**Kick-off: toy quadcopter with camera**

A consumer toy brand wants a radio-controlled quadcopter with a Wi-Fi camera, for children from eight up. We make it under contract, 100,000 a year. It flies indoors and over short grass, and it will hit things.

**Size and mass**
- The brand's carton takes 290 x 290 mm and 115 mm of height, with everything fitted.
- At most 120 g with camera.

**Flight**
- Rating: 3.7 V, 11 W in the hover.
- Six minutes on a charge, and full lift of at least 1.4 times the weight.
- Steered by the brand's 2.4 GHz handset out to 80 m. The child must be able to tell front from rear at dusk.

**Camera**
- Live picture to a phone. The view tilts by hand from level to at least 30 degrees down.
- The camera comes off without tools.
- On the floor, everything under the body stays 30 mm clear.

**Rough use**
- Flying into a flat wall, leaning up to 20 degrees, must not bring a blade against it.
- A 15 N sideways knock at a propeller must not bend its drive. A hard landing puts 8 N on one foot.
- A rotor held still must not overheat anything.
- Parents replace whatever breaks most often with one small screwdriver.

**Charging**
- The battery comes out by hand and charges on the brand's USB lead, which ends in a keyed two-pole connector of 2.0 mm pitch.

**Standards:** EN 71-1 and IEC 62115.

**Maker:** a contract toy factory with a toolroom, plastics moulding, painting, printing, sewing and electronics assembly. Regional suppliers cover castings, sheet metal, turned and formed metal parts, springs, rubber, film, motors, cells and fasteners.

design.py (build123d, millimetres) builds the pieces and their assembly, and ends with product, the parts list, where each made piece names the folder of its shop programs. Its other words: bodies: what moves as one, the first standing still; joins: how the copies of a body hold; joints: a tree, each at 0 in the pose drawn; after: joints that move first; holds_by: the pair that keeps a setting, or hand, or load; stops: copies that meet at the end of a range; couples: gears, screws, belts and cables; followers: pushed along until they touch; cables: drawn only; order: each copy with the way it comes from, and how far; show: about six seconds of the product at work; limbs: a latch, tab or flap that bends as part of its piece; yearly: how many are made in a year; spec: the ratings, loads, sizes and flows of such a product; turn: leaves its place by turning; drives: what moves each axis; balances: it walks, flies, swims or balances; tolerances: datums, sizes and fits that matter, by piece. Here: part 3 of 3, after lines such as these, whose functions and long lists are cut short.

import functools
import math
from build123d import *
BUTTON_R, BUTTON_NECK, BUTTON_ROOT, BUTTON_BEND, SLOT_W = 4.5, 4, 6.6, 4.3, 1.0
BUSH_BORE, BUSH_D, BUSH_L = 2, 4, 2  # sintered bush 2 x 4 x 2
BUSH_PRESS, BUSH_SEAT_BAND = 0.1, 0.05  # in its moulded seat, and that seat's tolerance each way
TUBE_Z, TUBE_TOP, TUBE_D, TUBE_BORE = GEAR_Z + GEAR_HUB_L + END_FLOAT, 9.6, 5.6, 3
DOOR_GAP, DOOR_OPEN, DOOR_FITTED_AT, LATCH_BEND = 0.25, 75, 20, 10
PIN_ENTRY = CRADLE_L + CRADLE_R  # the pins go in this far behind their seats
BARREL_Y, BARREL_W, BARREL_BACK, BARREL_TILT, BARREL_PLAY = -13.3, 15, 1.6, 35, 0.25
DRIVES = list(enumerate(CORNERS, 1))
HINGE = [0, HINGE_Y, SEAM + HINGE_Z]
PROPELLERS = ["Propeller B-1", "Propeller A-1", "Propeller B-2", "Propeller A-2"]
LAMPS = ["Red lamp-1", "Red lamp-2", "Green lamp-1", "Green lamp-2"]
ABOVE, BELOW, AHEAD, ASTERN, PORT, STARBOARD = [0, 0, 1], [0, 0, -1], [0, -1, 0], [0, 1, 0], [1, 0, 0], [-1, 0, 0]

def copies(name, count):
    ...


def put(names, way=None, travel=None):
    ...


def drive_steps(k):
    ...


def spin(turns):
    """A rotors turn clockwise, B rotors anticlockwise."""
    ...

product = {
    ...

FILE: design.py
    # Motors, lamps, cell, board and camera come with their leads on; the plugs and the battery's socket are listed where they are pushed home or stowed
    "order": [
        put("Lower shell-1"),
        put(LAMPS, ABOVE, 12),
        put("Camera socket-1", ABOVE, 12),
        *[step for k, _ in DRIVES for step in (drive_steps(k), put(f"@drive {k}", ABOVE, 15))],
        put(copies("Gear cover", 4), BELOW, 8),
        put(copies("Cover screw", 4), BELOW, 10),
        {"group": "board", "steps": [put("Flight board-1"), put(["Switch body-1", "Switch plunger-1", *copies("Motor fuse", 4)], ABOVE, 5), put(["Link socket-1", *copies("Motor socket", 4), *copies("Arm socket", 4)], BELOW, 5), put("Radio aerial-1", ABOVE, 4)]},
        put("@board", ABOVE, 12),
        put(copies("Board screw", 4), ABOVE, 8),
        put(["Motor plug-1", "Motor plug-4", "Link plug-1"], PORT, 5),
        put(["Motor plug-2", "Motor plug-3"], STARBOARD, 5),
        put(["Arm plug-1", "Arm plug-2"], ASTERN, 5),
        put(["Arm plug-3", "Arm plug-4"], AHEAD, 5),
        put("Upper shell-1", ABOVE, 35),
        put(copies("Shell screw", 7), BELOW, 15),
        put(copies("Pod screw", 4), BELOW, 16),
        put(copies("Guard", 4), ABOVE, 28),
        put(copies("Guard screw", 4), ABOVE, 10),
        put(PROPELLERS, ABOVE, 18),
        put(copies("Propeller screw", 4), ABOVE, 10),
        {"group": "supply", "steps": [put("Battery socket-1"), put("Battery plug-1", PORT, 9)]},
        put("@supply", BELOW, 12),
        put("Battery-1", BELOW, 12),
        {"group": "door", "steps": [put("Battery door-1"), put("Battery pad-1", ABOVE, 5)]},
        {**put("@door"), "turn": {"at": HINGE, "axis": STARBOARD, "angle": DOOR_FITTED_AT}, "path": [[0, PIN_ENTRY, 0], [0, 0, -8]]},
        put(copies("Leg", 4), BELOW, 6),
        put(copies("Leg screw", 4), BELOW, 10),
        {"group": "camera", "steps": [
            put("Camera bottom-1"),
            {"group": "radio", "steps": [put("WiFi board-1"), put("WiFi aerial-1", ABOVE, 4)]},
            put("@radio", ABOVE, 6),
            {"group": "lens", "steps": [put("Lens barrel-1"), put(["Lens module-1", "Lens flex-1"], ASTERN, 11), put("Friction ring-1", PORT, 3), put("Friction ring-2", STARBOARD, 3)]},
            put("@lens", ABOVE, 8),
            put("Camera top-1", ABOVE, 10),
            put(copies("Camera screw", 2), ABOVE, 12),
            put("Camera screw-3", BELOW, 12)]},
        put("@camera", BELOW, 8),
        put("Camera plug-1", BELOW, 8),
    ],
    "show": [
        {"move": {"power button": BUTTON_BEND}, "seconds": 0.3},
        {"move": {"power button": 0}, "light": True, "seconds": 0.3},
        {"move": {**spin(1), "lens tilt": BARREL_TILT}, "seconds": 1.4},
        {"move": spin(9), "seconds": 3, "steady": True},
        {"move": {**spin(10), "lens tilt": 0}, "seconds": 1},
    ],
    "tolerances": {"Drive carrier": {"features": [{"at": [0, (BUSH_D - BUSH_PRESS) / 2, z], "size": [-BUSH_SEAT_BAND, BUSH_SEAT_BAND]} for z in (TUBE_Z + BUSH_L / 2, TUBE_TOP - BUSH_L / 2)]}},
    "spec": {"size": [260, 260, None], "grams": 94, "volts": 3.7, "watts": 11, "run_hours": 0.1},
}
